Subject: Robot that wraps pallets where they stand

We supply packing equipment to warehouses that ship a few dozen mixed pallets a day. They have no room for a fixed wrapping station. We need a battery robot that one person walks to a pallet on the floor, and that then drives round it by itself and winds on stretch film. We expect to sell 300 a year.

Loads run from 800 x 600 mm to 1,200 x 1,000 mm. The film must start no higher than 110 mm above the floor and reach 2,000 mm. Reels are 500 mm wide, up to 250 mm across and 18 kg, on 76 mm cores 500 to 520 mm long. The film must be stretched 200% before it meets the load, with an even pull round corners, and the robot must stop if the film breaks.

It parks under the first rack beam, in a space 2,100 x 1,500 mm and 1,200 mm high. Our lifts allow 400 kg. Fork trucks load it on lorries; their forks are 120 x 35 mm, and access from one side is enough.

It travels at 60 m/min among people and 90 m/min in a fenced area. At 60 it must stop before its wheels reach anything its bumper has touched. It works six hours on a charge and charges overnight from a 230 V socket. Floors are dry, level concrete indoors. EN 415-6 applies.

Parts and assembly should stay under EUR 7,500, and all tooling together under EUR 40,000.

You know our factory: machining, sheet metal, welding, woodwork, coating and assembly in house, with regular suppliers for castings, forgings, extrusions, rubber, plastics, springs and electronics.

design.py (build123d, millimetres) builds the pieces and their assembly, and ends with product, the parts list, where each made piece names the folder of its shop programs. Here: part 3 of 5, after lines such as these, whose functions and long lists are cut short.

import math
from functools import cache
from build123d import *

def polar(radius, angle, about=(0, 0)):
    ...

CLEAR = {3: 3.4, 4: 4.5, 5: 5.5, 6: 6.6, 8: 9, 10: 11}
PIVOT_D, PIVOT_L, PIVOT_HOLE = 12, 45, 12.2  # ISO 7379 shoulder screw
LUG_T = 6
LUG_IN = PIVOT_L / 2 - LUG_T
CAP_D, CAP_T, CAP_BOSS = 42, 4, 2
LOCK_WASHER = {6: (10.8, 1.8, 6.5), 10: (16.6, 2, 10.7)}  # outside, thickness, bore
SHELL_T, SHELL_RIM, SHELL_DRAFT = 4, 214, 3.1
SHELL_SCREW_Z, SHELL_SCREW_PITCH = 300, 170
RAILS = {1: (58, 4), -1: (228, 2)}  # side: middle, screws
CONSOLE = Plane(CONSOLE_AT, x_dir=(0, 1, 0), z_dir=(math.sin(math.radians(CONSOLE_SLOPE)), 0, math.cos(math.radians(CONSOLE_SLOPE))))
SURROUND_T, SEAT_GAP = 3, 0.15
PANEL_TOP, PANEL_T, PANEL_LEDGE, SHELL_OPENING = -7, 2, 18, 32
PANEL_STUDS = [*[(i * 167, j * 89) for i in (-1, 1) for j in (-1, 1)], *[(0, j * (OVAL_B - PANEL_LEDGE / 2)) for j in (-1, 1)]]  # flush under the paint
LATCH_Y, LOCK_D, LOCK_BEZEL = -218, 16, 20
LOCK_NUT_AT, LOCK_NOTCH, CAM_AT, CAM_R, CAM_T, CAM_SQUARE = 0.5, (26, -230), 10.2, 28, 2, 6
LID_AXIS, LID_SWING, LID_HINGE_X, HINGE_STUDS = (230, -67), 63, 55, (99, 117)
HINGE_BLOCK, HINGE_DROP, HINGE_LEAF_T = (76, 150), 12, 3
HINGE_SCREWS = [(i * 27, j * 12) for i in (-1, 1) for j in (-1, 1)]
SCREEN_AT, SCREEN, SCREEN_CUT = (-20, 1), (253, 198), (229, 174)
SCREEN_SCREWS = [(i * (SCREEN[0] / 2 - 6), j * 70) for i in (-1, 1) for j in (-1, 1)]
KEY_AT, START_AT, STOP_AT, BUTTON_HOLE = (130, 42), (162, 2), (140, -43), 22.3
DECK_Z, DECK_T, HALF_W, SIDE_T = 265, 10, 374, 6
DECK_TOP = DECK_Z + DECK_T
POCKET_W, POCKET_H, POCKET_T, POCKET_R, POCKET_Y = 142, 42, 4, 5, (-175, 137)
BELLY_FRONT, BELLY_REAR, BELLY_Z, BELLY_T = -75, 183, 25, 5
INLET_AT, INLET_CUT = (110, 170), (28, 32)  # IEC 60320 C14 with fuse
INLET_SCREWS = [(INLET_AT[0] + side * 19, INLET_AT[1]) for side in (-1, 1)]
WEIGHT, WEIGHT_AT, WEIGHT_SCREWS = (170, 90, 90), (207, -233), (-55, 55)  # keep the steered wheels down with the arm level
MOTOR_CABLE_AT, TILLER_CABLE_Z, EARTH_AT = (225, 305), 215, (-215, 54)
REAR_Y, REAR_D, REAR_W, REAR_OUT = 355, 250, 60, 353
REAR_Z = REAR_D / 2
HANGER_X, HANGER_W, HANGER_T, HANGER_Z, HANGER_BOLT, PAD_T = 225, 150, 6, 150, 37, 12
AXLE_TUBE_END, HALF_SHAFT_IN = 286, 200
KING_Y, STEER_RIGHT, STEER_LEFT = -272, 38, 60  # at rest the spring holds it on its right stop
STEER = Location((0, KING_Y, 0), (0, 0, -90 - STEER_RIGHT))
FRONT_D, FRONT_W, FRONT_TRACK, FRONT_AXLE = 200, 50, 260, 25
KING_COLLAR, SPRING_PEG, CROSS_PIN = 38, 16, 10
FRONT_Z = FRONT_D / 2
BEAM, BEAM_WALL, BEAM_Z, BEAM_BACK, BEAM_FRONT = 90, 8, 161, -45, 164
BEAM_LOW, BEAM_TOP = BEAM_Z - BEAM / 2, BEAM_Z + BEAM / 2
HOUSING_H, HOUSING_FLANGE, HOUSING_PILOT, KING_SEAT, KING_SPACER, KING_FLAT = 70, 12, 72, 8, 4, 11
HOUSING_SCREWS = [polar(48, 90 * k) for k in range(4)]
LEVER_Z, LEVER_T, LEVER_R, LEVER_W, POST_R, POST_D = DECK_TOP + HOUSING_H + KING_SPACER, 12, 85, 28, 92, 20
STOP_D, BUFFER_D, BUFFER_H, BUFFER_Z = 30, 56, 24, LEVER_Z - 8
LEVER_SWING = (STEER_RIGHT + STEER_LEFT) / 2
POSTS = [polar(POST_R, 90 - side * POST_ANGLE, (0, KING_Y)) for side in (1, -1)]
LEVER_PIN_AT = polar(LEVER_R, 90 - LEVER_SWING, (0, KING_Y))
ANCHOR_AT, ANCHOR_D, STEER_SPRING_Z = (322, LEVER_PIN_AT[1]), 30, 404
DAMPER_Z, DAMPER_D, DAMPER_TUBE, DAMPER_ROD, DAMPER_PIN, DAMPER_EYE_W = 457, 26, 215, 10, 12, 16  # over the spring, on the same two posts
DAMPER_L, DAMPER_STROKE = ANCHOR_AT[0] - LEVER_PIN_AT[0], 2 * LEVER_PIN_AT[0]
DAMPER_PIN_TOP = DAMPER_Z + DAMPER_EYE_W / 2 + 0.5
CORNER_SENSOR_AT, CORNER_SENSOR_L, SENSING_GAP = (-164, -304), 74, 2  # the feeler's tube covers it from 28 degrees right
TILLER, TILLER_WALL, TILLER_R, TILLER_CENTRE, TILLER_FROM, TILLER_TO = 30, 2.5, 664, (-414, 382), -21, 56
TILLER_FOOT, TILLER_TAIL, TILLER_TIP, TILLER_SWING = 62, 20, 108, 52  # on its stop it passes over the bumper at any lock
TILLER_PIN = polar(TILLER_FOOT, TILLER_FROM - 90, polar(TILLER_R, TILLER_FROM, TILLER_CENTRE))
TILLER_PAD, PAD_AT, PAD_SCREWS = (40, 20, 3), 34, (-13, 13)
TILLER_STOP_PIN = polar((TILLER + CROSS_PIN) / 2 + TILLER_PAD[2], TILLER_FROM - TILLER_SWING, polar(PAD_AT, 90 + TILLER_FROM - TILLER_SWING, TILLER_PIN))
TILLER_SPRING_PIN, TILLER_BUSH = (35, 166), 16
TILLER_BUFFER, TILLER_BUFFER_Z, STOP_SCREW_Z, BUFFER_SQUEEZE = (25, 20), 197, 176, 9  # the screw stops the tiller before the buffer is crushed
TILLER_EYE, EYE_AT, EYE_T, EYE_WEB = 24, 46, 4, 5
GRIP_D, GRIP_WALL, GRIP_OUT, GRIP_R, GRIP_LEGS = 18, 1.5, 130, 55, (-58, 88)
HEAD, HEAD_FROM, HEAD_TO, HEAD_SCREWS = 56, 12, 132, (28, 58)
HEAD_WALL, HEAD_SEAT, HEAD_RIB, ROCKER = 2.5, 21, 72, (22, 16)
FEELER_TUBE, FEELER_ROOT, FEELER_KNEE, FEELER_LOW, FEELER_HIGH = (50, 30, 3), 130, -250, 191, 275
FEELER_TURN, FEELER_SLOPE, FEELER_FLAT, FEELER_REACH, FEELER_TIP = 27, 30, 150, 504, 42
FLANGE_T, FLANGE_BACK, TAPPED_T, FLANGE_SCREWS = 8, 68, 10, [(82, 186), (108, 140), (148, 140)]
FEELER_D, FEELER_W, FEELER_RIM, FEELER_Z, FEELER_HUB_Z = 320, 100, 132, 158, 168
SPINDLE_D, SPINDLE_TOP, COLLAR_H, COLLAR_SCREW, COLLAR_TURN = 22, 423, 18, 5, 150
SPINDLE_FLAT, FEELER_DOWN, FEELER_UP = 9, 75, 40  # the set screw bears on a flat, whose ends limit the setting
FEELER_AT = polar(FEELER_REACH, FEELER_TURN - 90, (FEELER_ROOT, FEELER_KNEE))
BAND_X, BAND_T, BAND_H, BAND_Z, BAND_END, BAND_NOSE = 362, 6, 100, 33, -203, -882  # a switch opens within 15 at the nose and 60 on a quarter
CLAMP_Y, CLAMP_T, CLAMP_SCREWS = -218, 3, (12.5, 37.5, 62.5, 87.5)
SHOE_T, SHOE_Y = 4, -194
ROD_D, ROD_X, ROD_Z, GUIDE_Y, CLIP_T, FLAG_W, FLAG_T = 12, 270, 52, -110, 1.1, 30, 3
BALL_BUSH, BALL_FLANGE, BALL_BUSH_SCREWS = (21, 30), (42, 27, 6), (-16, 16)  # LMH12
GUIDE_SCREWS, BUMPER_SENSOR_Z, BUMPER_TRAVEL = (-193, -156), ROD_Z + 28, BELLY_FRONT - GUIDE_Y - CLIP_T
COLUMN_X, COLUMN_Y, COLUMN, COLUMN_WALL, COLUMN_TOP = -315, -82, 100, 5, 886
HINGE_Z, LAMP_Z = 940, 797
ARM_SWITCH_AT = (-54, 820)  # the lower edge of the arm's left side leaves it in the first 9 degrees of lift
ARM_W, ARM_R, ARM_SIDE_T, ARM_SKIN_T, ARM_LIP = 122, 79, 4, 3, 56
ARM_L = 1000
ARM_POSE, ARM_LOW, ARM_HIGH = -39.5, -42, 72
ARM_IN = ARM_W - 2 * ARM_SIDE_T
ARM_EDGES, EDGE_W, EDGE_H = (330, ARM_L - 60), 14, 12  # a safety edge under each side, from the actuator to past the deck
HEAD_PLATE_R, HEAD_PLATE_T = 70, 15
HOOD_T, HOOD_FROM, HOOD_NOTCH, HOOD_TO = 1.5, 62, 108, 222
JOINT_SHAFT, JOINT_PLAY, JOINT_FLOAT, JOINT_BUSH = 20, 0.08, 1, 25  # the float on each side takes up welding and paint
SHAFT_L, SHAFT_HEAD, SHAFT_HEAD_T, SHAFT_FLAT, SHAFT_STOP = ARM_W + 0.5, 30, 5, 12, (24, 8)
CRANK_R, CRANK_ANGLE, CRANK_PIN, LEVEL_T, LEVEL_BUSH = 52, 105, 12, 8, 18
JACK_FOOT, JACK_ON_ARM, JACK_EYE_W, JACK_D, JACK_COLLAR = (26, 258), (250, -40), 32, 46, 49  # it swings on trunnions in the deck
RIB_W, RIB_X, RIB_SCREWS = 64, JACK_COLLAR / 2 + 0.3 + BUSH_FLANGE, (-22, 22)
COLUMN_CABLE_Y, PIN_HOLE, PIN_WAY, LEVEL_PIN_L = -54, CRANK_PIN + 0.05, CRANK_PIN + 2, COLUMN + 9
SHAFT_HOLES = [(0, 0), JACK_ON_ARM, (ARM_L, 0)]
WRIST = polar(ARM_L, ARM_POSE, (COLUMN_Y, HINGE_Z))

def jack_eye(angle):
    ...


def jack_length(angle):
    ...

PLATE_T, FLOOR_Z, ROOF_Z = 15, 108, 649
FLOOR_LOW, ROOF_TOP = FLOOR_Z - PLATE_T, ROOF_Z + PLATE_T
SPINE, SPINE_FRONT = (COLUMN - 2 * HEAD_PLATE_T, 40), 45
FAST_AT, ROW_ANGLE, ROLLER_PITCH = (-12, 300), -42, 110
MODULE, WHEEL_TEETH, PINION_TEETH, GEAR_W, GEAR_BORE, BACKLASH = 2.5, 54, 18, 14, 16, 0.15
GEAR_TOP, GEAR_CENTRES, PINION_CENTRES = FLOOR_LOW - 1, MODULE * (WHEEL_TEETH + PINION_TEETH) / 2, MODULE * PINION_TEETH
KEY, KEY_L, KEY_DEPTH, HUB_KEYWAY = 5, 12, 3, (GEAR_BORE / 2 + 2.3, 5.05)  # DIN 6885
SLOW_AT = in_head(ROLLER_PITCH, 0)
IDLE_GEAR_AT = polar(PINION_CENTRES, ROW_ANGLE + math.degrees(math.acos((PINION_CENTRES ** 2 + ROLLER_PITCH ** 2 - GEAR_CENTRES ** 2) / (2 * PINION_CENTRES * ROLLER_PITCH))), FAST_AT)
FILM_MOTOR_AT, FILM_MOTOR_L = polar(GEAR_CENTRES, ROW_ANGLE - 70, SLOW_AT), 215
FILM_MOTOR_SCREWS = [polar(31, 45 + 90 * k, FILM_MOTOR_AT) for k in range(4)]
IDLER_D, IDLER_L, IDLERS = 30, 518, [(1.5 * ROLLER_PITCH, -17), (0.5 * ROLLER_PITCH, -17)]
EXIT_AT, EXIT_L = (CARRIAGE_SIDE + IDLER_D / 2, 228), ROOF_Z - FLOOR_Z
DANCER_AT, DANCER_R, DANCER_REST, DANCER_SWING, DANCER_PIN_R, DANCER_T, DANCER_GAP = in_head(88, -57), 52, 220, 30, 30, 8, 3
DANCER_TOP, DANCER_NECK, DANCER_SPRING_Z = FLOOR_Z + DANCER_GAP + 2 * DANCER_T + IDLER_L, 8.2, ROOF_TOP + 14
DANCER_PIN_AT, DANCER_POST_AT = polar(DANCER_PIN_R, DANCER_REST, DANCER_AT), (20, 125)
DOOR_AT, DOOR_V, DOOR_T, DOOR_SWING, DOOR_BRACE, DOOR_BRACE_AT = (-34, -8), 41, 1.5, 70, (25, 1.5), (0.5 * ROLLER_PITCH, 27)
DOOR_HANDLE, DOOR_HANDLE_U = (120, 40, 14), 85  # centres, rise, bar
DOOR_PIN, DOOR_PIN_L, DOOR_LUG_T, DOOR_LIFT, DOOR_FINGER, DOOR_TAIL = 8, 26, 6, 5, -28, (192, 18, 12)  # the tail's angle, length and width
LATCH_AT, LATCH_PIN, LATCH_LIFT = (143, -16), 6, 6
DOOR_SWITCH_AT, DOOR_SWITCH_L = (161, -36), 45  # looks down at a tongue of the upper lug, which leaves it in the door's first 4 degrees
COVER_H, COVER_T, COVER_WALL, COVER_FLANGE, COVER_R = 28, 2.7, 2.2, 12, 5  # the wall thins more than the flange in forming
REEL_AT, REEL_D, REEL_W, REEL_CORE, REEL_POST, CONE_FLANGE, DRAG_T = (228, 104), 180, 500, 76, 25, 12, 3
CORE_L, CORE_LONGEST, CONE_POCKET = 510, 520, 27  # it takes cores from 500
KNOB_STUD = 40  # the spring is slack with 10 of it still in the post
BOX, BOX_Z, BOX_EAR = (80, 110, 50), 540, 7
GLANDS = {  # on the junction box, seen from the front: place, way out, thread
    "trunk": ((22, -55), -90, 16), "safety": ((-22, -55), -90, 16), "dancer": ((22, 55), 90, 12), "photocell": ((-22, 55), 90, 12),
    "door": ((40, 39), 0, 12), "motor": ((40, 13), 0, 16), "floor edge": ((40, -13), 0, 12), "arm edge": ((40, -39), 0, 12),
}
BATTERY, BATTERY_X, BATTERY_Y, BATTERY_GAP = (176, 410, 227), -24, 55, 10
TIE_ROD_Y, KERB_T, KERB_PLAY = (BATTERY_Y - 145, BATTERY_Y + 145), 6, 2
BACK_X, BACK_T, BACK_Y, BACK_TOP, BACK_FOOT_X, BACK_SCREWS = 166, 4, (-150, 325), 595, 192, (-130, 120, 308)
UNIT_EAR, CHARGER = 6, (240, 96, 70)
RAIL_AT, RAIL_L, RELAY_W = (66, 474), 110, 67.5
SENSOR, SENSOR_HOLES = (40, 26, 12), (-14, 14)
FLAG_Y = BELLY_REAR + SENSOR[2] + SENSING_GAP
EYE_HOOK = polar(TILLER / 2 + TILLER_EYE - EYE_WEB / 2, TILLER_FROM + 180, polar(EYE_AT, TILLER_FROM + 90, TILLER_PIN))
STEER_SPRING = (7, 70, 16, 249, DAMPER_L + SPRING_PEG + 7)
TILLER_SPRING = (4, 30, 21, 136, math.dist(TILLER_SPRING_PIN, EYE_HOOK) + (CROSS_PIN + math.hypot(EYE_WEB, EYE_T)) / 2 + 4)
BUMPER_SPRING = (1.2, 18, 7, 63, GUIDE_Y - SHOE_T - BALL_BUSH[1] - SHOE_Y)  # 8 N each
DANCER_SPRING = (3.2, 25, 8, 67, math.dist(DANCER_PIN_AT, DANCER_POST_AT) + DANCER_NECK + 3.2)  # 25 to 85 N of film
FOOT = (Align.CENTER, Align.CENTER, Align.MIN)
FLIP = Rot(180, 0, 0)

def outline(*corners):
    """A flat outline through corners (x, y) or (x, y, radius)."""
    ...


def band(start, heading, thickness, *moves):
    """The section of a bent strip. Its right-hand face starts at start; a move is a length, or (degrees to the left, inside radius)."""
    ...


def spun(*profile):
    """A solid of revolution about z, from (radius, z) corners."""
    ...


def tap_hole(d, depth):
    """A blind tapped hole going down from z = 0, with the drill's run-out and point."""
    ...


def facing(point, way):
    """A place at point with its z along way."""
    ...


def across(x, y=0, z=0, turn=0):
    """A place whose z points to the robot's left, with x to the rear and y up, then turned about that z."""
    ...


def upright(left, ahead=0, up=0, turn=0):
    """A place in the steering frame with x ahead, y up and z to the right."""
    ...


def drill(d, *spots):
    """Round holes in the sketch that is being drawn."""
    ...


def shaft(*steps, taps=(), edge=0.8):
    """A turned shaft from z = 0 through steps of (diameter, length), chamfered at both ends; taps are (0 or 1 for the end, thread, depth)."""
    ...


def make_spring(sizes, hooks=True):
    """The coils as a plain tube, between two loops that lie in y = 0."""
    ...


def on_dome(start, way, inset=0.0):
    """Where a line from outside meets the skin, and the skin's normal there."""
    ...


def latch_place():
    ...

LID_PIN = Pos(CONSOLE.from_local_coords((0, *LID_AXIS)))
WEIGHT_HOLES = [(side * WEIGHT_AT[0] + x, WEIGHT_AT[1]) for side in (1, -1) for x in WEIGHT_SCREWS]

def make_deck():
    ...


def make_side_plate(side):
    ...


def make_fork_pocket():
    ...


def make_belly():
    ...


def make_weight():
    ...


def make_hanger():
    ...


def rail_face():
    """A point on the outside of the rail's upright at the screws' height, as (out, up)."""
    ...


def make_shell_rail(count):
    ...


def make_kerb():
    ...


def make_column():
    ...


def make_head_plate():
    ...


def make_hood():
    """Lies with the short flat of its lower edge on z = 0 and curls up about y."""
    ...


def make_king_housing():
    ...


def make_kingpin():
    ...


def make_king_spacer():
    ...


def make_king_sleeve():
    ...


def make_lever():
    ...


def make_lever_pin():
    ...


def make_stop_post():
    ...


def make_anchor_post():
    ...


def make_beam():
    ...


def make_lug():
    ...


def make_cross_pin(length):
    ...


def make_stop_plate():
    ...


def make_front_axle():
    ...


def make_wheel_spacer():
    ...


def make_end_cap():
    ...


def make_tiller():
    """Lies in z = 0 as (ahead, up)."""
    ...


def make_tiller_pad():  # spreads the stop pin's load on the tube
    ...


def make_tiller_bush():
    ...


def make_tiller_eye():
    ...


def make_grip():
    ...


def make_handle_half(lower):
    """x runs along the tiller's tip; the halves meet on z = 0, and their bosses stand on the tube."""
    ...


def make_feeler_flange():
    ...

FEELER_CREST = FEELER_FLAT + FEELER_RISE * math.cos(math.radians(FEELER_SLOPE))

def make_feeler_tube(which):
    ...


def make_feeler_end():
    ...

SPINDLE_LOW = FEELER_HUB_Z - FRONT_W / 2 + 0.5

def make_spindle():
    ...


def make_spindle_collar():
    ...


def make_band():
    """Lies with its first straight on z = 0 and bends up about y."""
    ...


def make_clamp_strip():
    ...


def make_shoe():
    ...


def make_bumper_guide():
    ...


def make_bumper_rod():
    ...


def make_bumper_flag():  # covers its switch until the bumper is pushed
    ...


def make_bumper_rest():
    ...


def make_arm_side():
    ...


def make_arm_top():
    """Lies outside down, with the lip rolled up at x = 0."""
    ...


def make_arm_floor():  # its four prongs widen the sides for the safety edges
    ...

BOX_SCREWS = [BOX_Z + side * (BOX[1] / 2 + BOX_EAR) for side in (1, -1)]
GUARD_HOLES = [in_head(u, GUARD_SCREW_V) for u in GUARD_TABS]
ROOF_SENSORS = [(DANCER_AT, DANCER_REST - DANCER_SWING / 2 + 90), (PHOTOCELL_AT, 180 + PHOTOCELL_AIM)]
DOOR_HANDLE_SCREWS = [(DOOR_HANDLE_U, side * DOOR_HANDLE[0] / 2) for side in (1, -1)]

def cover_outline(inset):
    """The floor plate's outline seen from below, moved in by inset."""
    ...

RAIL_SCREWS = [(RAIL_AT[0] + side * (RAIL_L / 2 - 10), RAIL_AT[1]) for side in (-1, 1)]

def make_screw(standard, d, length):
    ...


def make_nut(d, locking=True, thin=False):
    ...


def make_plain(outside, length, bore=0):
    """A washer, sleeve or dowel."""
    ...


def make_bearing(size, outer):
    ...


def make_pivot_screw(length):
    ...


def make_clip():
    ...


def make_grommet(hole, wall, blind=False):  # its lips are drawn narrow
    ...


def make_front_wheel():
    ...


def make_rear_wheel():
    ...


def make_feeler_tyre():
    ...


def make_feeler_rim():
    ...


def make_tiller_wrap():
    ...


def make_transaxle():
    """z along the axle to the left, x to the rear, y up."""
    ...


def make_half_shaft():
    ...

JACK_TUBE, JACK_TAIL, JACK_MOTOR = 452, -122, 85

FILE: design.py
def make_jack_case():
    """x along its axis from the trunnions, z along them."""
    with BuildPart() as part:
        with BuildSketch(Plane.YZ.offset(JACK_TAIL)):
            Circle(JACK_D / 2)
        extrude(amount=JACK_TUBE - JACK_TAIL)
        Box(20, JACK_COLLAR + 3, JACK_COLLAR)
        Cylinder((JOINT_SHAFT - JOINT_PLAY) / 2, 2 * (RIB_X + HEAD_PLATE_T))
        with BuildSketch(Plane.YZ.offset(JACK_TAIL)):
            with Locations((0, JACK_MOTOR / 2)):
                RectangleRounded(68, JACK_MOTOR + 64, 20)
        extrude(amount=-50)
        with BuildSketch(Plane.YZ.offset(JACK_TAIL)):
            with Locations((0, JACK_MOTOR)):
                Circle(29)
        extrude(amount=87)
        with Locations(facing((JACK_TUBE, 0, 0), (1, 0, 0))):
            Hole(15.05, JACK_TUBE - JACK_TAIL)
    return part.part


def make_jack_rod():
    with BuildPart() as part:
        with BuildSketch(Plane.YZ.offset(JACK_TAIL + 15)):
            Circle(15)
        extrude(amount=jack_length(ARM_POSE) - JACK_TAIL - 15)
        with Locations((jack_length(ARM_POSE), 0, 0)):
            Cylinder(21, JACK_EYE_W)
            Hole(JOINT_SHAFT / 2)
    return part.part


def make_film_motor():
    """Stands on its flange, with the shaft down and its cable gland on top."""
    top = FILM_MOTOR_L
    with BuildPart() as part:
        add(spun((0, top + 20), (8, top + 20), (10, top + 14), (10, top), (32, top), (38, top - 7), (38, 70), (40, 70), (40, 0), (20, 0), (20, -3), (8.05, -3), (8.05, 30), (0, 30)))
        for x, y in FILM_MOTOR_SCREWS:
            add(facing((x - FILM_MOTOR_AT[0], y - FILM_MOTOR_AT[1], 0), (0, 0, -1)) * tap_hole(5, 12), mode=Mode.SUBTRACT)
    return part.part


FILM_SHAFT_L = FLOOR_Z - GEAR_TOP + GEAR_W - 0.5 + 29.9


def make_film_shaft():
    with BuildPart() as part:
        add(shaft((GEAR_BORE, 36), (20, FILM_SHAFT_L - 36 - GEAR_W + 0.5), (GEAR_BORE - 0.02, GEAR_W - 0.5), taps=[(1, 6, 13)], edge=0.5))
        with Locations((GEAR_BORE / 2 - 0.5, 0, FILM_SHAFT_L - 7)):
            Box(KEY, KEY, KEY_L)
    return part.part


@cache
def make_idler_axle(length):
    return shaft((16, 3), (12, length - 6), (16, 3), taps=[(0, 8, 18), (1, 8, 18)], edge=0.3)


@cache
def make_idler_tube(length):
    end = [(IDLER_D / 2 - 1.5, 15), (6.05, 15), (6.05, 3.1), (IDLER_D / 2, 3.1)]
    with BuildPart() as part:
        add(spun(*end, *[(r, length - z) for r, z in end[::-1]]))
    return part.part


def make_door_handle():
    """A bow in x = 0, with its feet on z = 0."""
    centres, rise, bar = DOOR_HANDLE
    with BuildPart() as part:
        with BuildLine(Plane.YZ) as path:
            FilletPolyline((-centres / 2, 0), (-centres / 2, rise), (centres / 2, rise), (centres / 2, 0), radius=20)
        with BuildSketch(), Locations((0, -centres / 2)):
            Circle(bar / 2)
        sweep(path=path.wire())
        add([facing((0, y, 0), (0, 0, -1)) * tap_hole(6, 13) for _, y in DOOR_HANDLE_SCREWS], mode=Mode.SUBTRACT)
    return part.part


def damper_eye():
    return make_plain(DAMPER_D, DAMPER_EYE_W, DAMPER_PIN + 0.1).moved(Pos(0, 0, -DAMPER_EYE_W / 2))


def make_damper_case():
    """x along its axis from the eye, z along the eye's pin."""
    r, neck = DAMPER_D / 2, DAMPER_ROD / 2
    with BuildPart() as part:
        add(damper_eye())
        add(Plane.YZ * spun((0, 10), (neck, 10), (neck, 18), (r - 2, 18), (r, 20), (r, DAMPER_TUBE - 1), (r - 1, DAMPER_TUBE), (neck + 0.05, DAMPER_TUBE), (neck + 0.05, 30), (0, 30)))
    return part.part


def make_damper_rod():
    with BuildPart() as part:
        add(Pos(DAMPER_L, 0) * damper_eye())
        add(Plane.YZ * spun((0, 34), (DAMPER_ROD / 2, 34), (DAMPER_ROD / 2, DAMPER_L - 10), (0, DAMPER_L - 10)))
    return part.part


EDGE_IN = COVER_FLANGE + COVER_R + 2


def make_floor_edge():
    with BuildPart() as part:
        extrude(cover_outline(EDGE_IN) - cover_outline(EDGE_IN + EDGE_W), EDGE_H, dir=(0, 0, 1))
    return part.part


def make_reel():
    with BuildPart() as part:
        Cylinder(REEL_CORE / 2 + 6, CORE_L, align=FOOT)
        with Locations((0, 0, CORE_L / 2)):
            Cylinder(REEL_D / 2, REEL_W)
        Hole(REEL_CORE / 2)
    return part.part


LATCH_NOSE = PLATE_T + 5


def make_latch_body():  # GN 617
    with BuildPart() as part:
        with BuildSketch():
            RegularPolygon(7, 6, major_radius=False)
        extrude(amount=6)
        Cylinder(6, LATCH_NOSE, align=(Align.CENTER, Align.CENTER, Align.MAX))
        Hole(LATCH_PIN / 2 + 0.02)
        with Locations((0, 0, -LATCH_NOSE)):
            Cylinder(4.05, LATCH_LIFT + 3, align=FOOT, mode=Mode.SUBTRACT)
    return part.part


def make_latch_pin():
    r, tip = LATCH_PIN / 2, -LATCH_NOSE - LATCH_LIFT
    with BuildPart() as part:
        add(spun((0, tip), (r - 0.5, tip), (r, tip + 0.5), (r, -LATCH_NOSE), (4, -LATCH_NOSE), (4, 3 - LATCH_NOSE), (r, 3 - LATCH_NOSE), (r, 6), (7, 6), (7, 14), (12.5, 18), (12.5, 22), (9, 24), (0, 24)))
    return part.part


def gland_tip(name):
    at, angle, _ = GLANDS[name]
    return Pos(*polar(22, angle, at), BOX[2] / 2) * Rot(0, 0, angle)


def make_junction_box():
    with BuildPart() as part:
        Box(*BOX, align=FOOT)
        fillet(part.edges().filter_by(Axis.Z), 5)
        Box(16, BOX[1] + 4 * BOX_EAR, 3, align=FOOT)
        with Locations(*[(0, z - BOX_Z) for z in BOX_SCREWS]):
            Hole(CLEAR[4] / 2)
        add([gland_tip(name) * Rot(0, -90, 0) * spun((0, 0), (d / 2, 0), (d / 2 + 2.5, 5), (d / 2 + 2.5, 22), (0, 22)) for name, (_, _, d) in GLANDS.items()])
    return part.part


@cache
def make_ball_bush():
    with BuildPart() as part:
        with BuildSketch():
            Circle(BALL_FLANGE[0] / 2)
            Rectangle(*BALL_FLANGE[:2], mode=Mode.INTERSECT)
        extrude(amount=BALL_FLANGE[2])
        Cylinder(BALL_BUSH[0] / 2, BALL_BUSH[1], align=FOOT)
        Hole(ROD_D / 2 + 0.03)
        with Locations(*[(x, 0) for x in BALL_BUSH_SCREWS]):
            Hole(CLEAR[4] / 2)
    return part.part


def make_tiller_buffer():
    r, h = TILLER_BUFFER[0] / 2, TILLER_BUFFER[1]
    with BuildPart() as part:
        add(spun((0, -20), (4, -20), (4, 0), (r, 0), (r, 2), (r - 3, h - 3), (r - 6, h), (0, h)))
    return part.part


def make_lock_barrel():
    r = LOCK_D / 2
    with BuildPart() as part:
        add(spun((5.05, 0.95), (6.55, 0.95), (6.55, 2.5), (LOCK_BEZEL / 2 - 1.5, 2.5), (LOCK_BEZEL / 2, 1), (LOCK_BEZEL / 2, 0), (r, 0), (r, 0.1 - CAM_AT), (5.05, 0.1 - CAM_AT)))
    return part.part


def make_lock_plug():
    with BuildPart() as part:
        add(spun((0, 2.5), (6.5, 2.5), (6.5, 1), (5, 1), (5, -CAM_AT), (0, -CAM_AT)))
        with Locations((0, 0, 0.1 - CAM_AT - CAM_T)):
            Box(CAM_SQUARE, CAM_SQUARE, CAM_T, align=FOOT)
            Cylinder(2, 7, align=FOOT, mode=Mode.SUBTRACT)
        with Locations((0, 0, 2.5)):
            Box(7, 1.6, 6, mode=Mode.SUBTRACT)
    return part.part


def make_lock_cam():
    with BuildPart() as part:
        with BuildSketch(Plane.XY.offset(-CAM_AT)):
            with Locations((CAM_R / 2 - 4, 0)):
                SlotOverall(CAM_R + 8, 16)
            Rectangle(CAM_SQUARE + 0.1, CAM_SQUARE + 0.1, mode=Mode.SUBTRACT)
        extrude(amount=-CAM_T)
    return part.part


@cache
def make_hinge_leaf():
    """About its pin, which lies along y."""
    with BuildPart() as part:
        with Locations((0, 0, HINGE_DROP)):
            Box(70, 36, HINGE_LEAF_T, align=(Align.CENTER, Align.CENTER, Align.MAX))
            with Locations(*HINGE_SCREWS):
                Hole(CLEAR[4] / 2)
        with BuildSketch(Plane.XZ.offset(5.1), Plane.XZ.offset(-18)):
            add(outline((-8, HINGE_DROP - 1), (-8, -8, 7), (8, -8, 7), (8, HINGE_DROP - 1)))
        extrude(amount=12.9)
        Cylinder(4, 12, rotation=(90, 0, 0))
    return part.part


@cache
def make_hinge_arm():
    """In the console's frame; its neck swings clear of the opening's rim."""
    top, (y, z) = PANEL_TOP - PANEL_T, LID_AXIS
    with BuildPart() as part:
        with BuildSketch(Plane.YZ):
            add(outline((123, top), (123, z - 28, 14), (y, z - 4), (y, z + 4), (130, z - 17, 7), (130, top)))
            with Locations(LID_AXIS):
                Circle(8)
                Circle(4.03, mode=Mode.SUBTRACT)
        extrude(amount=5, both=True)
        with BuildSketch(Plane.XY.offset(top)):
            with Locations((0, 111)):
                RectangleRounded(20, 38, 3)
            add(drill(CLEAR[4], *[(0, at) for at in HINGE_STUDS]), mode=Mode.SUBTRACT)
        extrude(amount=-SURROUND_T)
    return part.part


@cache
def make_arm_edge():
    with BuildPart() as part:
        Box(ARM_EDGES[1] - ARM_EDGES[0], EDGE_W, EDGE_H, align=(Align.MIN, Align.CENTER, Align.MIN))
        fillet(part.edges().filter_by(Axis.X).group_by(Axis.Z)[-1], 5)
    return part.part


def make_knob():
    with BuildPart() as part:
        with BuildSketch(Plane.XZ):
            add(outline((0, -KNOB_STUD), (4, -KNOB_STUD), (5, 1 - KNOB_STUD), (5, 0), (17, 0), (17, 8), (26, 12, 3), (26, 32, 14), (0, 32)))
        revolve(axis=Axis.Z)
    return part.part


def make_lamp():
    with BuildPart() as part:
        with BuildSketch(Plane.XZ):
            add(outline((0, -12), (8, -12), (8, 0), (30, 0), (30, 12), (27, 12), (25, 56, 22), (0, 56)))
        revolve(axis=Axis.Z)
    return part.part


def make_screen():
    with BuildPart() as part:
        with BuildSketch():
            RectangleRounded(*SCREEN, 10)
        extrude(amount=8)
        chamfer(part.edges().group_by(Axis.Z)[-1], 2)
        with Locations((0, 0, 8)):
            Box(SCREEN[0] - 36, SCREEN[1] - 34, 8, mode=Mode.SUBTRACT)
        with BuildSketch():
            RectangleRounded(SCREEN_CUT[0] - 0.4, SCREEN_CUT[1] - 0.4, 3)
        extrude(amount=-38)
        with Locations(*SCREEN_SCREWS):
            Cylinder(1.5, 5.5, align=FOOT, mode=Mode.SUBTRACT)
    return part.part


def make_screen_glass():
    with BuildPart() as part:
        Box(SCREEN[0] - 39, SCREEN[1] - 37, 1, align=FOOT)
    return part.part


def make_button(kind):
    """A 22 mm panel device with its contact block below z = 0."""
    with BuildPart() as part:
        add(spun((0, -48), (10.5, -48), (11, -46), (11, 0), (15, 0), (15, 5), (13, 7), (0, 7)))
        with Locations((0, 0, 7)):
            if kind == "stop":
                add(spun((0, 0), (11, 0), (11, 12), (20, 14), (20, 22), (17, 26), (9, 28), (0, 28.5)))
            elif kind == "key":
                Cylinder(11, 7, align=FOOT)
                Box(4, 20, 16, align=FOOT)
        if kind == "start":
            with BuildSketch():
                SlotOverall(54, 30, rotation=90)
            extrude(amount=9)
            with Locations((0, 14, 9), (0, -14, 9)):
                Cylinder(9, 2, align=FOOT)
    return part.part


def make_inlet():
    with BuildPart() as part:
        with BuildSketch():
            RectangleRounded(46, 36, 6)
            add(drill(CLEAR[3], *[(y - INLET_AT[0], 0) for y, _ in INLET_SCREWS]), mode=Mode.SUBTRACT)
        extrude(amount=3)
        with BuildSketch():
            RectangleRounded(INLET_CUT[0] - 0.6, INLET_CUT[1] - 0.6, 2)
        extrude(amount=-30)
        with Locations((0, 5, 3)):
            Box(24, 16, 34, mode=Mode.SUBTRACT)
    return part.part


def make_rocker():
    with BuildPart() as part:
        Box(HEAD_TO - TILLER_TIP - 2, *ROCKER, align=(Align.MAX, Align.CENTER, Align.CENTER))
        with Locations((-HEAD_WALL - 0.6, 0, 0)):
            Box(2, ROCKER[0] + 5, ROCKER[1] + 4, align=(Align.MAX, Align.CENTER, Align.CENTER))
        with BuildSketch():
            add(outline((0, -13), (5, -13), (2, 0), (5, 13), (0, 13)))
        extrude(amount=10, both=True)
    return part.part


def make_seam_pad():
    with BuildPart() as part:
        extrude(band(polar(ARM_R + 4, 90 + ARM_LIP - 30), 180 + ARM_LIP - 30, 4, (30, ARM_R)), 13, both=True)
    return part.part


@cache
def make_sensor():
    with BuildPart() as part:
        Box(*SENSOR, align=FOOT)
        fillet(part.edges().filter_by(Axis.Z), 3)
        with Locations(*[(x, 0, SENSOR[2]) for x in SENSOR_HOLES]):
            CounterBoreHole(CLEAR[4] / 2, 3.75, 4)
    return part.part


def make_photocell():
    """Looks along x, through a lens on each side of its screws."""
    with BuildPart() as part:
        add(make_sensor())
        with Locations(*[facing((SENSOR[0] / 2, y, SENSOR[2] / 2), (1, 0, 0)) for y in (-5, 5)]):
            Cylinder(4, 1, align=FOOT)
    return part.part


@cache
def make_unit(size, fins=0, knob=False):
    """A housed electrical unit on a base with two ears; its keyed socket or terminal strip is on top, toward +y."""
    length, height, depth = size
    with BuildPart() as part:
        Box(length, height, depth, align=FOOT)
        fillet(part.edges().filter_by(Axis.Z), 3)
        Box(length + 4 * UNIT_EAR, 0.6 * height, 3, align=FOOT)
        with Locations(*[(side * (length / 2 + UNIT_EAR), 0) for side in (1, -1)]):
            Hole(CLEAR[4] / 2)
        if fins:
            with Locations((0, -height / 4, depth)), GridLocations((length - 10) / fins, 0, fins, 1):
                Box(4, height / 2, 16, mode=Mode.SUBTRACT)
        if knob:
            with Locations((0, -10, depth)):
                Cylinder(13, 6, align=FOOT)
                Box(36, 8, 20, align=FOOT)
        with Locations((0, height / 2 - 10, depth)):
            Box(length - 16, 14, 8, align=FOOT)
    return part.part


def make_din_rail():  # EN 60715, 35 x 7.5
    with BuildPart() as part:
        half = [(13.5, 0), (13.5, 6.5), (17.5, 6.5), (17.5, 7.5), (12.5, 7.5), (12.5, 1)]
        extrude(Plane.YZ * outline(*half, *[(-a, b) for a, b in half[::-1]]), RAIL_L / 2, both=True)
        with Locations(*[(y - RAIL_AT[0], 0) for y, _ in RAIL_SCREWS]):
            Hole(CLEAR[4] / 2)
    return part.part


def make_safety_relay():
    half = [(17.5, 7.5), (17.5, 6.4), (16.9, 6.4), (17.5, 4), (48, 4), (48, 60), (32, 60), (32, 95)]
    with BuildPart() as part:
        extrude(Plane.YZ * outline(*half, *[(-a, b) for a, b in half[::-1]]), RELAY_W / 2, both=True)
    return part.part


BATTERY_POST = (50, 175)


@cache
def make_battery():
    with BuildPart() as part:
        Box(*BATTERY, align=FOOT)
        fillet(part.edges().filter_by(Axis.Z), 8)
        with Locations(*[(0, side * BATTERY_POST[1], BATTERY[2]) for side in (1, -1)]):
            Cylinder(10, 8, align=FOOT)
    return part.part


# ======== Places
SIDES = (1, -1)
LEVER = Pos(0, KING_Y) * Rot(0, 0, 90 - LEVER_SWING)

DAMPER = Pos(*ANCHOR_AT, DAMPER_Z) * Rot(0, 0, 180)
DAMPER_PINS = [Pos(*at, DAMPER_PIN_TOP) for at in (ANCHOR_AT, LEVER_PIN_AT)]
KNEE = STEER * Pos(FEELER_ROOT, FEELER_KNEE, FEELER_LOW) * Rot(0, 0, FEELER_TURN - 90)
FEELER = STEER * Pos(*FEELER_AT) * Rot(0, 0, FEELER_TURN - 90)
COLLAR = FEELER * Pos(0, 0, FEELER_HUB_Z + FRONT_W / 2) * Rot(0, 0, COLLAR_TURN)
HUBS = [upright(FRONT_TRACK / 2, 0, FRONT_Z) * FLIP, upright(-FRONT_TRACK / 2, 0, FRONT_Z), FEELER * Pos(0, 0, FEELER_HUB_Z) * FLIP]  # z toward the end cap
REAR_HUBS = [across(0, REAR_Y, REAR_Z), across(0, REAR_Y, REAR_Z) * FLIP]
CAPS = [end * Pos(0, 0, z + CAP_T + CAP_BOSS) for ends, z in ((HUBS, FRONT_W / 2), (REAR_HUBS, REAR_OUT), ([LEVER], LEVER_Z + LEVER_T)) for end in ends]
TILLER_AT = upright(0, *TILLER_PIN, TILLER_FROM)
EYE = TILLER_AT * Pos(-TILLER / 2, EYE_AT, 0) * Rot(90, 0, 0)
HANDLE = upright(0, *polar(TILLER_R, TILLER_TO, TILLER_CENTRE), TILLER_TO + 90) * Rot(90, 0, 0)
PAD = TILLER_AT * Pos(TILLER / 2, PAD_AT, 0) * Rot(0, 90, 0) * Rot(0, 0, 90)
BUFFER_TIP_X, STOP_HEAD_X = (TILLER_CENTRE[0] + math.sqrt((TILLER_R - TILLER / 2) ** 2 - (TILLER_CENTRE[1] - z + 6.5) ** 2) for z in (TILLER_BUFFER_Z, STOP_SCREW_Z))
STOP_SCREW_X = STOP_HEAD_X - 5.3 - BUFFER_SQUEEZE * (STOP_SCREW_Z - TILLER_PIN[1]) / (TILLER_BUFFER_Z - TILLER_PIN[1])
AHEAD = Plane.YZ.location
SHOULDER = across(COLUMN_X, COLUMN_Y, HINGE_Z)
ARM = SHOULDER * Rot(0, 0, ARM_POSE)
ARM_SWITCH = facing((COLUMN_X + ARM_IN / 2 - SENSING_GAP, *ARM_SWITCH_AT), (1, 0, 0))  # its sensing face
JOINTS = [SHOULDER, across(COLUMN_X, *WRIST)]
CHEEKS = [joint * turn for joint in JOINTS for turn in (Pos(), Rot(0, 180, 0))]
CRANKS = [joint * Pos(*polar(CRANK_R, CRANK_ANGLE)) for joint in JOINTS]
JACK_ANGLE = math.degrees(math.atan2(jack_eye(ARM_POSE)[1] - JACK_FOOT[1], jack_eye(ARM_POSE)[0] - JACK_FOOT[0]))
JACK = across(COLUMN_X, *JACK_FOOT, JACK_ANGLE)
TRUNNIONS = [across(COLUMN_X, *JACK_FOOT) * turn * Pos(0, 0, RIB_X) for turn in (Pos(), Rot(0, 180, 0))]
JACK_HEAD = ARM * Pos(*JACK_ON_ARM)
SHAFTS = [ARM * Pos(*at, -ARM_W / 2 - SHAFT_HEAD_T) for at in SHAFT_HOLES]
BALL_BUSHES = [Location(Plane((side * ROD_X, y, ROD_Z), x_dir=(1, 0, 0), z_dir=(0, -1, 0))) for y in (GUIDE_Y - SHOE_T, BELLY_REAR + BALL_FLANGE[2]) for side in SIDES]
BUSH_HEADS = [bush * end for bush, end in zip(BALL_BUSHES, [Pos(0, 0, BALL_FLANGE[2])] * 2 + [FLIP] * 2)]
INLET = across(-HALF_W - SIDE_T, *INLET_AT) * FLIP
CARRIAGE = Pos(COLUMN_X, WRIST[0])
STRETCH_HEAD = CARRIAGE * Pos(*FAST_AT) * Rot(0, 0, ROW_ANGLE)


def meshed(turn, at, teeth, other_at, other_teeth):
    """The turn of a gear whose gap meets a tooth of the one it meshes with."""
    line = math.degrees(math.atan2(other_at[1] - at[1], other_at[0] - at[0]))
    return line + 180 + 180 / other_teeth + teeth / other_teeth * (line - turn)


IDLE_TURN = meshed(0, SLOW_AT, WHEEL_TEETH, IDLE_GEAR_AT, PINION_TEETH)
ROLLERS = [CARRIAGE * Pos(*SLOW_AT), CARRIAGE * Pos(*FAST_AT) * Rot(0, 0, meshed(IDLE_TURN, IDLE_GEAR_AT, PINION_TEETH, FAST_AT, PINION_TEETH))]
FILM_DRIVE = CARRIAGE * Pos(*FILM_MOTOR_AT) * Rot(0, 0, meshed(0, SLOW_AT, WHEEL_TEETH, FILM_MOTOR_AT, PINION_TEETH))
IDLE_GEAR = CARRIAGE * Pos(*IDLE_GEAR_AT) * Rot(0, 0, IDLE_TURN)
GEAR_ENDS = [place * Pos(0, 0, GEAR_TOP - GEAR_W) * FLIP for place in ROLLERS + [FILM_DRIVE]]
UNDER_FLOOR = CARRIAGE * Pos(0, 0, FLOOR_LOW) * Rot(0, 180, 0)
DANCER = CARRIAGE * Pos(*DANCER_AT) * Rot(0, 0, DANCER_REST)
REEL = CARRIAGE * Pos(*REEL_AT)
DOOR = STRETCH_HEAD * Pos(0, 0, FLOOR_Z + DOOR_LIFT + DOOR_LUG_T)  # on top of its lower lug
LATCH = STRETCH_HEAD * Pos(*LATCH_AT, ROOF_TOP)
DOOR_SKIN = DOOR * Pos(0, DOOR_V + DOOR_T, IDLER_L / 2) * Rot(90, 0, 0)  # z toward the rollers
DOOR_SWITCH = STRETCH_HEAD * Pos(*DOOR_SWITCH_AT)
EXIT = CARRIAGE * Pos(*EXIT_AT, FLOOR_Z)
GUARD_SCREWS = [CARRIAGE * Pos(*at, z) * turn for z, turn in ((FLOOR_Z, FLIP), (ROOF_Z, Pos())) for at in GUARD_HOLES]  # z out of the carriage
JUNCTION = CARRIAGE * Location(Plane((0, SPINE_FRONT, BOX_Z), x_dir=(1, 0, 0), z_dir=(0, -1, 0)))
SPINE_CLIPS = [CARRIAGE * Pos(SPINE[0] / 2 - 14, SPINE_FRONT + SPINE[1], z) * Rot(-90, 0, 0) for z in (230, 430)]
ARM_CLIPS = [ARM * Pos(*at, side * ARM_IN / 2) * Rot(0, 0, -90) * Rot(0, 90 + 90 * side, 0) for side in SIDES for at in ((190, 15), (ARM_L - 230, -20))]  # behind the shoulder and ahead of the wrist
EDGES = [ARM * Pos(ARM_EDGES[0], -ARM_R, side * (ARM_W - EDGE_W) / 2) * Rot(90, 0, 0) for side in SIDES]
PANEL = CONSOLE.location * Pos(0, 0, PANEL_TOP)
BUTTONS = [PANEL * Pos(*at) for at in (KEY_AT, START_AT, STOP_AT)]
HINGE_LEAVES = [LID_PIN * Pos(0, side * LID_HINGE_X) for side in SIDES]
STUDS = [PANEL * Pos(*at) * FLIP for at in PANEL_STUDS + [(side * LID_HINGE_X, y) for side in SIDES for y in HINGE_STUDS]]
LOCK_OUT = Plane(latch_place()).z_dir
LOCK = Location(Plane(latch_place().position, x_dir=LOCK_OUT.cross(-CONSOLE.x_dir), z_dir=LOCK_OUT)) * Pos(0, 0, SURROUND_T + SEAT_GAP)
SENSORS = [*[Pos(side * ROD_X, BELLY_REAR, BUMPER_SENSOR_Z) * Rot(-90, 0, 0) for side in SIDES],
           *[CARRIAGE * Pos(*at, ROOF_TOP) * Rot(0, 0, turn) for at, turn in ROOF_SENSORS]]
BATTERIES = [Pos(BATTERY_X + side * (BATTERY[0] + BATTERY_GAP) / 2, BATTERY_Y, DECK_TOP) for side in SIDES]
BACK = across(BACK_X + BACK_T)


def spot(place, x=0, y=0, z=0):
    """A point of a place, in the product's frame."""
    return [round(v, 3) for v in (place * Pos(x, y, z)).position]


def way(place, x=0, y=0, z=1):
    """A direction of a place, in the product's frame."""
    return [round(v, 5) for v in (place * Pos(x, y, z)).position - place.position]


def sideways(side, x, y, z, out=1):
    """A place on the left or right whose z points out from the middle, or in."""
    return Location(Plane((side * x, y, z), x_dir=(0, 1, 0), z_dir=(side * out, 0, 0)))


def rail_place(side):
    skin = on_dome((side * 600, RAILS[side][0], SHELL_SCREW_Z), (-side, 0, 0))[0]
    return Pos(skin.X - side * (SHELL_T + 0.04 + rail_face()[0]), RAILS[side][0], DECK_TOP) * Rot(0, 0, 90 - 90 * side)


def spring_place(start, end, sizes, pin, axis):
    """For a spring whose first loop hangs on a pin at start, and that runs toward end."""
    along = (Vector(end) - Vector(start)).normalized()
    return Location(Plane(Vector(start) - along * (pin + sizes[0]) / 2, x_dir=Vector(axis).cross(along), z_dir=along))


STEER_SPRING_ENDS = [*ANCHOR_AT, STEER_SPRING_Z], [*LEVER_PIN_AT, STEER_SPRING_Z]
TILLER_SPRING_ENDS = spot(upright(0, *TILLER_SPRING_PIN)), spot(upright(0, *EYE_HOOK))
DANCER_COIL = spring_place(*[spot(CARRIAGE, *at, DANCER_SPRING_Z) for at in (DANCER_POST_AT, DANCER_PIN_AT)], DANCER_SPRING, DANCER_NECK, (0, 0, 1))
GROMMETS = [Pos(*at, DECK_Z) for at in ((COLUMN_X, COLUMN_CABLE_Y), MOTOR_CABLE_AT)]

if __name__ == "__main__":
    assembly = Compound(children=[
        Pos(0, 0, DECK_Z) * make_deck(),  # Deck-1
        across(HALF_W) * make_side_plate(1),  # Left side plate-1
        across(-HALF_W - SIDE_T) * make_side_plate(-1),  # Right side plate-1
        *[Pos(0, y, DECK_Z - POCKET_H) * make_fork_pocket() for y in POCKET_Y],  # Fork pocket
        Pos(0, 0, BELLY_Z) * make_belly(),  # Belly-1
        *[Pos(side * WEIGHT_AT[0], WEIGHT_AT[1], DECK_TOP + WEIGHT[2] / 2) * make_weight() for side in SIDES],  # Counterweight
        *[Pos(*at, DECK_TOP + WEIGHT[2]) * make_screw("ISO10642", 10, 100) for at in WEIGHT_HOLES],  # Weight screw
        *[Pos(side * HANGER_X, REAR_Y, HANGER_Z) * make_hanger() for side in SIDES],  # Axle hanger
        rail_place(1) * make_shell_rail(RAILS[1][1]),  # Left shell rail-1
        rail_place(-1) * make_shell_rail(RAILS[-1][1]),  # Right shell rail-1
        *[Pos(BATTERY_X, BATTERY_Y, DECK_TOP) * Rot(0, 0, turn) * Pos(0, -BATTERY[1] / 2 - KERB_PLAY) * make_kerb() for turn in (0, 180)],  # Battery kerb
        *[Pos(side * HALF_W, CLAMP_Y, BAND_Z - 2 * SHOE_T) * Rot(0, 0, 90 - 90 * side) * make_bumper_rest() for side in SIDES],  # Bumper rest
        *[Pos(*at, DECK_Z) * make_stop_post() for at in POSTS],  # Stop post
        *[Pos(*at, BUFFER_Z) * make_plain(BUFFER_D, BUFFER_H, STOP_D) for at in POSTS],  # Stop buffer
        *[place * make_grommet(30, DECK_T) for place in GROMMETS],  # Deck grommet
        facing((0, BELLY_FRONT, TILLER_CABLE_Z), (0, 1, 0)) * make_grommet(16, BELLY_T),  # Belly grommet-1
        Pos(*ANCHOR_AT, DECK_Z) * make_anchor_post(),  # Anchor post-1
        Pos(COLUMN_X, COLUMN_Y, DECK_TOP) * make_column(),  # Column-1
        *[SHOULDER * Pos(0, 0, z) * make_head_plate() for z in (COLUMN / 2 - HEAD_PLATE_T, -COLUMN / 2)],  # Head plate
        SHOULDER * Rot(0, 0, HOOD_TO - 90) * Rot(90, 0, 0) * Pos(0, 0, -HEAD_PLATE_R - HOOD_T) * make_hood(),  # Nose hood-1
        *[Pos(COLUMN_X + side * (COLUMN - HEAD_PLATE_T) / 2, COLUMN_Y, HINGE_Z + HEAD_PLATE_R + HOOD_T) * make_screw("ISO7380", 4, 8) for side in SIDES],  # Hood screw
        facing((COLUMN_X, COLUMN_Y - COLUMN / 2, LAMP_Z), (0, -1, 0)) * make_lamp(),  # Warning lamp-1

        REAR_HUBS[0] * make_transaxle(),  # Transaxle-1
        *[hub * Pos(0, 0, HALF_SHAFT_IN) * make_half_shaft() for hub in REAR_HUBS],  # Half shaft
        *[hub * Pos(0, 0, REAR_OUT - REAR_W / 2) * make_rear_wheel() for hub in REAR_HUBS],  # Rear wheel
        *[Pos(i * HANGER_X, REAR_Y + j * HANGER_BOLT, HANGER_Z - PAD_T) * FLIP * make_screw("ISO4017", 10, 30) for i in SIDES for j in SIDES],  # Axle bolt
        *[Pos(i * HANGER_X, REAR_Y + j * HANGER_BOLT, HANGER_Z + HANGER_T) * make_nut(10, False) for i in SIDES for j in SIDES],  # Axle nut
        *[hub * Pos(0, 0, FRONT_W / 2) * make_end_cap() for hub in HUBS],  # End cap
        *[hub * Pos(0, 0, REAR_OUT + CAP_T + CAP_BOSS) * FLIP * make_end_cap() for hub in REAR_HUBS],  # End cap
        LEVER * Pos(0, 0, LEVER_Z + LEVER_T + CAP_T + CAP_BOSS) * FLIP * make_end_cap(),  # End cap-6
        *[cap * make_plain(*LOCK_WASHER[10]) for cap in CAPS],  # Cap lock washer
        *[cap * Pos(0, 0, LOCK_WASHER[10][1]) * make_screw("ISO4762", 10, 25) for cap in CAPS],  # Cap screw

        Pos(0, KING_Y, DECK_TOP) * make_king_housing(),  # Kingpin housing-1
        *[Pos(x, KING_Y + y, DECK_TOP + HOUSING_FLANGE) * make_screw("ISO4762", 8, 20) for x, y in HOUSING_SCREWS],  # Housing screw
        LEVER * Pos(0, 0, DECK_TOP + KING_SEAT + 16) * make_king_sleeve(),  # Kingpin sleeve-1
        *[Pos(0, KING_Y, z) * make_bearing("6206", True) for z in (DECK_TOP + KING_SEAT, DECK_TOP + HOUSING_H - 16)],  # Kingpin outer ring
        *[Pos(0, KING_Y, z) * make_bearing("6206", False) for z in (DECK_TOP + KING_SEAT, DECK_TOP + HOUSING_H - 16)],  # Kingpin inner ring
        LEVER * Pos(0, 0, BEAM_LOW) * make_kingpin(),  # Kingpin-1
        LEVER * Pos(0, 0, LEVER_Z - KING_SPACER) * make_king_spacer(),  # Kingpin spacer-1
        LEVER * Pos(0, 0, LEVER_Z) * make_lever(),  # Steering lever-1
        LEVER * Pos(LEVER_R, 0, LEVER_Z) * make_lever_pin(),  # Lever pin-1
        spring_place(*STEER_SPRING_ENDS, STEER_SPRING, SPRING_PEG, (0, 0, 1)) * make_spring(STEER_SPRING),  # Steering spring-1
        DAMPER * make_damper_case(),  # Steering damper-1
        DAMPER * make_damper_rod(),  # Damper rod-1
        *[pin * make_plain(18, 1.6, 6.4) for pin in DAMPER_PINS],  # Damper washer
        *[pin * Pos(0, 0, 1.6) * make_screw("ISO7380", 6, 12) for pin in DAMPER_PINS],  # Damper screw
        Pos(*CORNER_SENSOR_AT, BEAM_TOP + SENSING_GAP) * make_plain(12, CORNER_SENSOR_L),  # Corner sensor-1
        *[Pos(*CORNER_SENSOR_AT, z) * make_nut(12, False, thin=True) for z in (DECK_TOP, DECK_Z - 4)],  # Sensor nut
        STEER * Pos(0, 0, BEAM_Z) * make_beam(),  # Steering beam-1
        *[upright(left) * make_lug() for left in (LUG_IN + LUG_T, -LUG_IN)],  # Steering lug
        upright(BEAM / 2, *TILLER_SPRING_PIN) * make_cross_pin(BEAM),  # Spring pin-1
        upright(PIVOT_L / 2, *TILLER_STOP_PIN) * make_cross_pin(PIVOT_L),  # Tiller stop pin-1
        STEER * Pos(BEAM_FRONT, 0, 0) * AHEAD * make_stop_plate(),  # Stop plate-1
        STEER * Pos(STOP_SCREW_X, 0, STOP_SCREW_Z) * AHEAD * make_screw("ISO4017", 8, 25),  # Tiller stop screw-1
        STEER * Pos(BUFFER_TIP_X - TILLER_BUFFER[1], 0, TILLER_BUFFER_Z) * AHEAD * make_tiller_buffer(),  # Tiller buffer-1
        *[STEER * Pos(BEAM_FRONT + TAPPED_T, 0, z) * AHEAD * make_nut(8, False, thin=True) for z in (STOP_SCREW_Z, TILLER_BUFFER_Z)],  # Stop nut
        upright((FRONT_TRACK + FRONT_W) / 2 - 0.5, 0, FRONT_Z) * make_front_axle(),  # Front axle-1
        *[hub * make_front_wheel() for hub in HUBS[:2]],  # Front wheel
        *[hub * Pos(0, 0, z) * make_bearing("6204", True) for hub in HUBS for z in (-FRONT_W / 2, FRONT_W / 2 - 14)],  # Wheel outer ring
        *[hub * Pos(0, 0, z) * make_bearing("6204", False) for hub in HUBS for z in (-FRONT_W / 2, FRONT_W / 2 - 14)],  # Wheel inner ring
        *[hub * Pos(0, 0, 14 - FRONT_W / 2) * make_wheel_spacer() for hub in HUBS],  # Wheel spacer

        upright(0) * make_tiller(),  # Tiller-1
        TILLER_AT * Pos(0, 0, 0.2 - LUG_IN) * make_tiller_bush(),  # Tiller bush-1
        EYE * Pos(0, 0, -EYE_T / 2) * make_tiller_eye(),  # Tiller eye-1
        spring_place(*TILLER_SPRING_ENDS, TILLER_SPRING, CROSS_PIN, way(TILLER_AT)) * make_spring(TILLER_SPRING),  # Tiller spring-1
        upright(0, *TILLER_CENTRE) * make_tiller_wrap(),  # Tiller wrap-1
        *[HANDLE * turn * Pos(sum(GRIP_LEGS) / 2, TILLER / 2) * make_grip() for turn in (Pos(), FLIP)],  # Grip
        HANDLE * make_handle_half(False),  # Upper handle-1
        HANDLE * FLIP * make_handle_half(True),  # Lower handle-1
        *[HANDLE * FLIP * Pos(x, 0, HEAD_SEAT) * make_screw("TAPPING", 3.5, 45) for x in HEAD_SCREWS],  # Handle screw
        HANDLE * Pos(HEAD_TO, 0, 0) * make_rocker(),  # Drive switch-1
        PAD * make_tiller_pad(),  # Tiller pad-1
        *[PAD * Pos(x, 0, TILLER_PAD[2]) * make_screw("ISO4017", 5, 8) for x in PAD_SCREWS],  # Pad screw
        TILLER_AT * FLIP * Pos(0, 0, PIVOT_L / 2) * make_pivot_screw(PIVOT_L),  # Pivot screw-1
        TILLER_AT * Pos(0, 0, PIVOT_L / 2) * make_nut(10),  # Pivot nut-1

        upright(-BEAM / 2) * make_feeler_flange(),  # Feeler flange-1
        *[upright(-BEAM / 2 - FLANGE_T, *at) * make_screw("ISO4762", 8, 16) for at in FLANGE_SCREWS],  # Flange screw
        STEER * Pos(FEELER_ROOT, -BEAM / 2 - FLANGE_T, FEELER_LOW) * Rot(0, 0, -90) * make_feeler_tube("root"),  # Feeler root tube-1
        KNEE * make_feeler_tube("low"),  # Feeler low tube-1
        KNEE * Pos(FEELER_FLAT, 0, 0) * Rot(0, -FEELER_SLOPE, 0) * make_feeler_tube("rise"),  # Feeler rising tube-1
        KNEE * Pos(FEELER_CREST, 0, FEELER_HIGH - FEELER_LOW) * make_feeler_tube("tip"),  # Feeler tip tube-1
        KNEE * Pos(FEELER_REACH + FEELER_TIP, 0, FEELER_HIGH - FEELER_LOW) * AHEAD * make_feeler_end(),  # Feeler end plate-1
        FEELER * Pos(SPINDLE_FLAT + 50, 0, FEELER_HIGH) * AHEAD * make_screw("ISO4026", 10, 50),  # Spindle set screw-1
        FEELER * Pos(FEELER_TIP + TAPPED_T, 0, FEELER_HIGH) * AHEAD * make_nut(10, False, thin=True),  # Spindle nut-1
        FEELER * Pos(0, 0, SPINDLE_LOW) * make_spindle(),  # Feeler spindle-1
        COLLAR * make_spindle_collar(),  # Spindle collar-1
        COLLAR * Pos(16, 0, COLLAR_H / 2) * AHEAD * make_screw("ISO4026", COLLAR_SCREW, 6),  # Collar screw-1
        FEELER * Pos(0, 0, FEELER_Z) * make_feeler_rim(),  # Feeler rim-1
        FEELER * Pos(0, 0, FEELER_Z) * make_feeler_tyre(),  # Feeler tyre-1

        Location(Plane((BAND_X, BAND_END, BAND_Z), x_dir=(0, -1, 0), z_dir=(-1, 0, 0))) * make_band(),  # Bumper band-1
        *[sideways(side, BAND_X - BAND_T, SHOE_Y, BAND_Z + BAND_H / 2, -1) * make_shoe() for side in SIDES],  # Bumper shoe
        *[sideways(side, BAND_X, CLAMP_Y, BAND_Z + BAND_H / 2) * make_clamp_strip() for side in SIDES],  # Clamp strip
        *[sideways(side, BAND_X + CLAMP_T, CLAMP_Y, BAND_Z + z) * make_screw("ISO7380", 4, 14) for side in SIDES for z in CLAMP_SCREWS],  # Clamp screw
        *[facing((side * ROD_X, SHOE_Y, ROD_Z), (0, 1, 0)) * make_bumper_rod() for side in SIDES],  # Bumper rod
        *[facing((side * ROD_X, SHOE_Y - SHOE_T, ROD_Z), (0, -1, 0)) * make_screw("ISO4762", 6, 16) for side in SIDES],  # Rod screw
        *[Pos(side * ROD_X, FLAG_Y + FLAG_T, ROD_Z) * Rot(90, 0, 0) * make_bumper_flag() for side in SIDES],  # Bumper flag
        *[facing((side * ROD_X, FLAG_Y + FLAG_T, ROD_Z), (0, 1, 0)) * make_screw("ISO4762", 6, 16) for side in SIDES],  # Rod screw
        *[facing((side * ROD_X, SHOE_Y, ROD_Z), (0, 1, 0)) * make_spring(BUMPER_SPRING, False) for side in SIDES],  # Bumper spring
        *[Location(Plane((side * ROD_X, GUIDE_Y, ROD_Z), x_dir=(0, 0, 1), z_dir=(0, 1, 0))) * make_clip() for side in SIDES],  # Rod clip
        *[sideways(side, HALF_W, GUIDE_Y, ROD_Z, -1) * make_bumper_guide() for side in SIDES],  # Bumper guide
        *[sideways(side, HALF_W + SIDE_T, y, ROD_Z) * make_screw("ISO7380", 4, 10) for side in SIDES for y in GUIDE_SCREWS],  # Guide screw
        *[place * make_ball_bush() for place in BALL_BUSHES],  # Ball bushing
        *[place * Pos(x, 0) * make_screw("ISO4762", 4, 10) for place in BUSH_HEADS for x in BALL_BUSH_SCREWS],  # Bushing screw
        *[place * make_sensor() for place in SENSORS[:2]],  # Bumper switch
        *[place * Pos(x, 0, SENSOR[2] - 4) * make_screw("ISO4762", 4, 12) for place in SENSORS[:2] for x in SENSOR_HOLES],  # Switch screw

        *[ARM * Pos(0, 0, z) * make_arm_side() for z in (ARM_IN / 2, -ARM_W / 2)],  # Arm side
        ARM * Rot(0, 0, 180) * Rot(-90, 0, 0) * Pos(0, 0, -ARM_R) * make_arm_top(),  # Arm top-1
        ARM * Pos(0, -ARM_R, 0) * Rot(-90, 0, 0) * make_arm_floor(),  # Arm floor-1
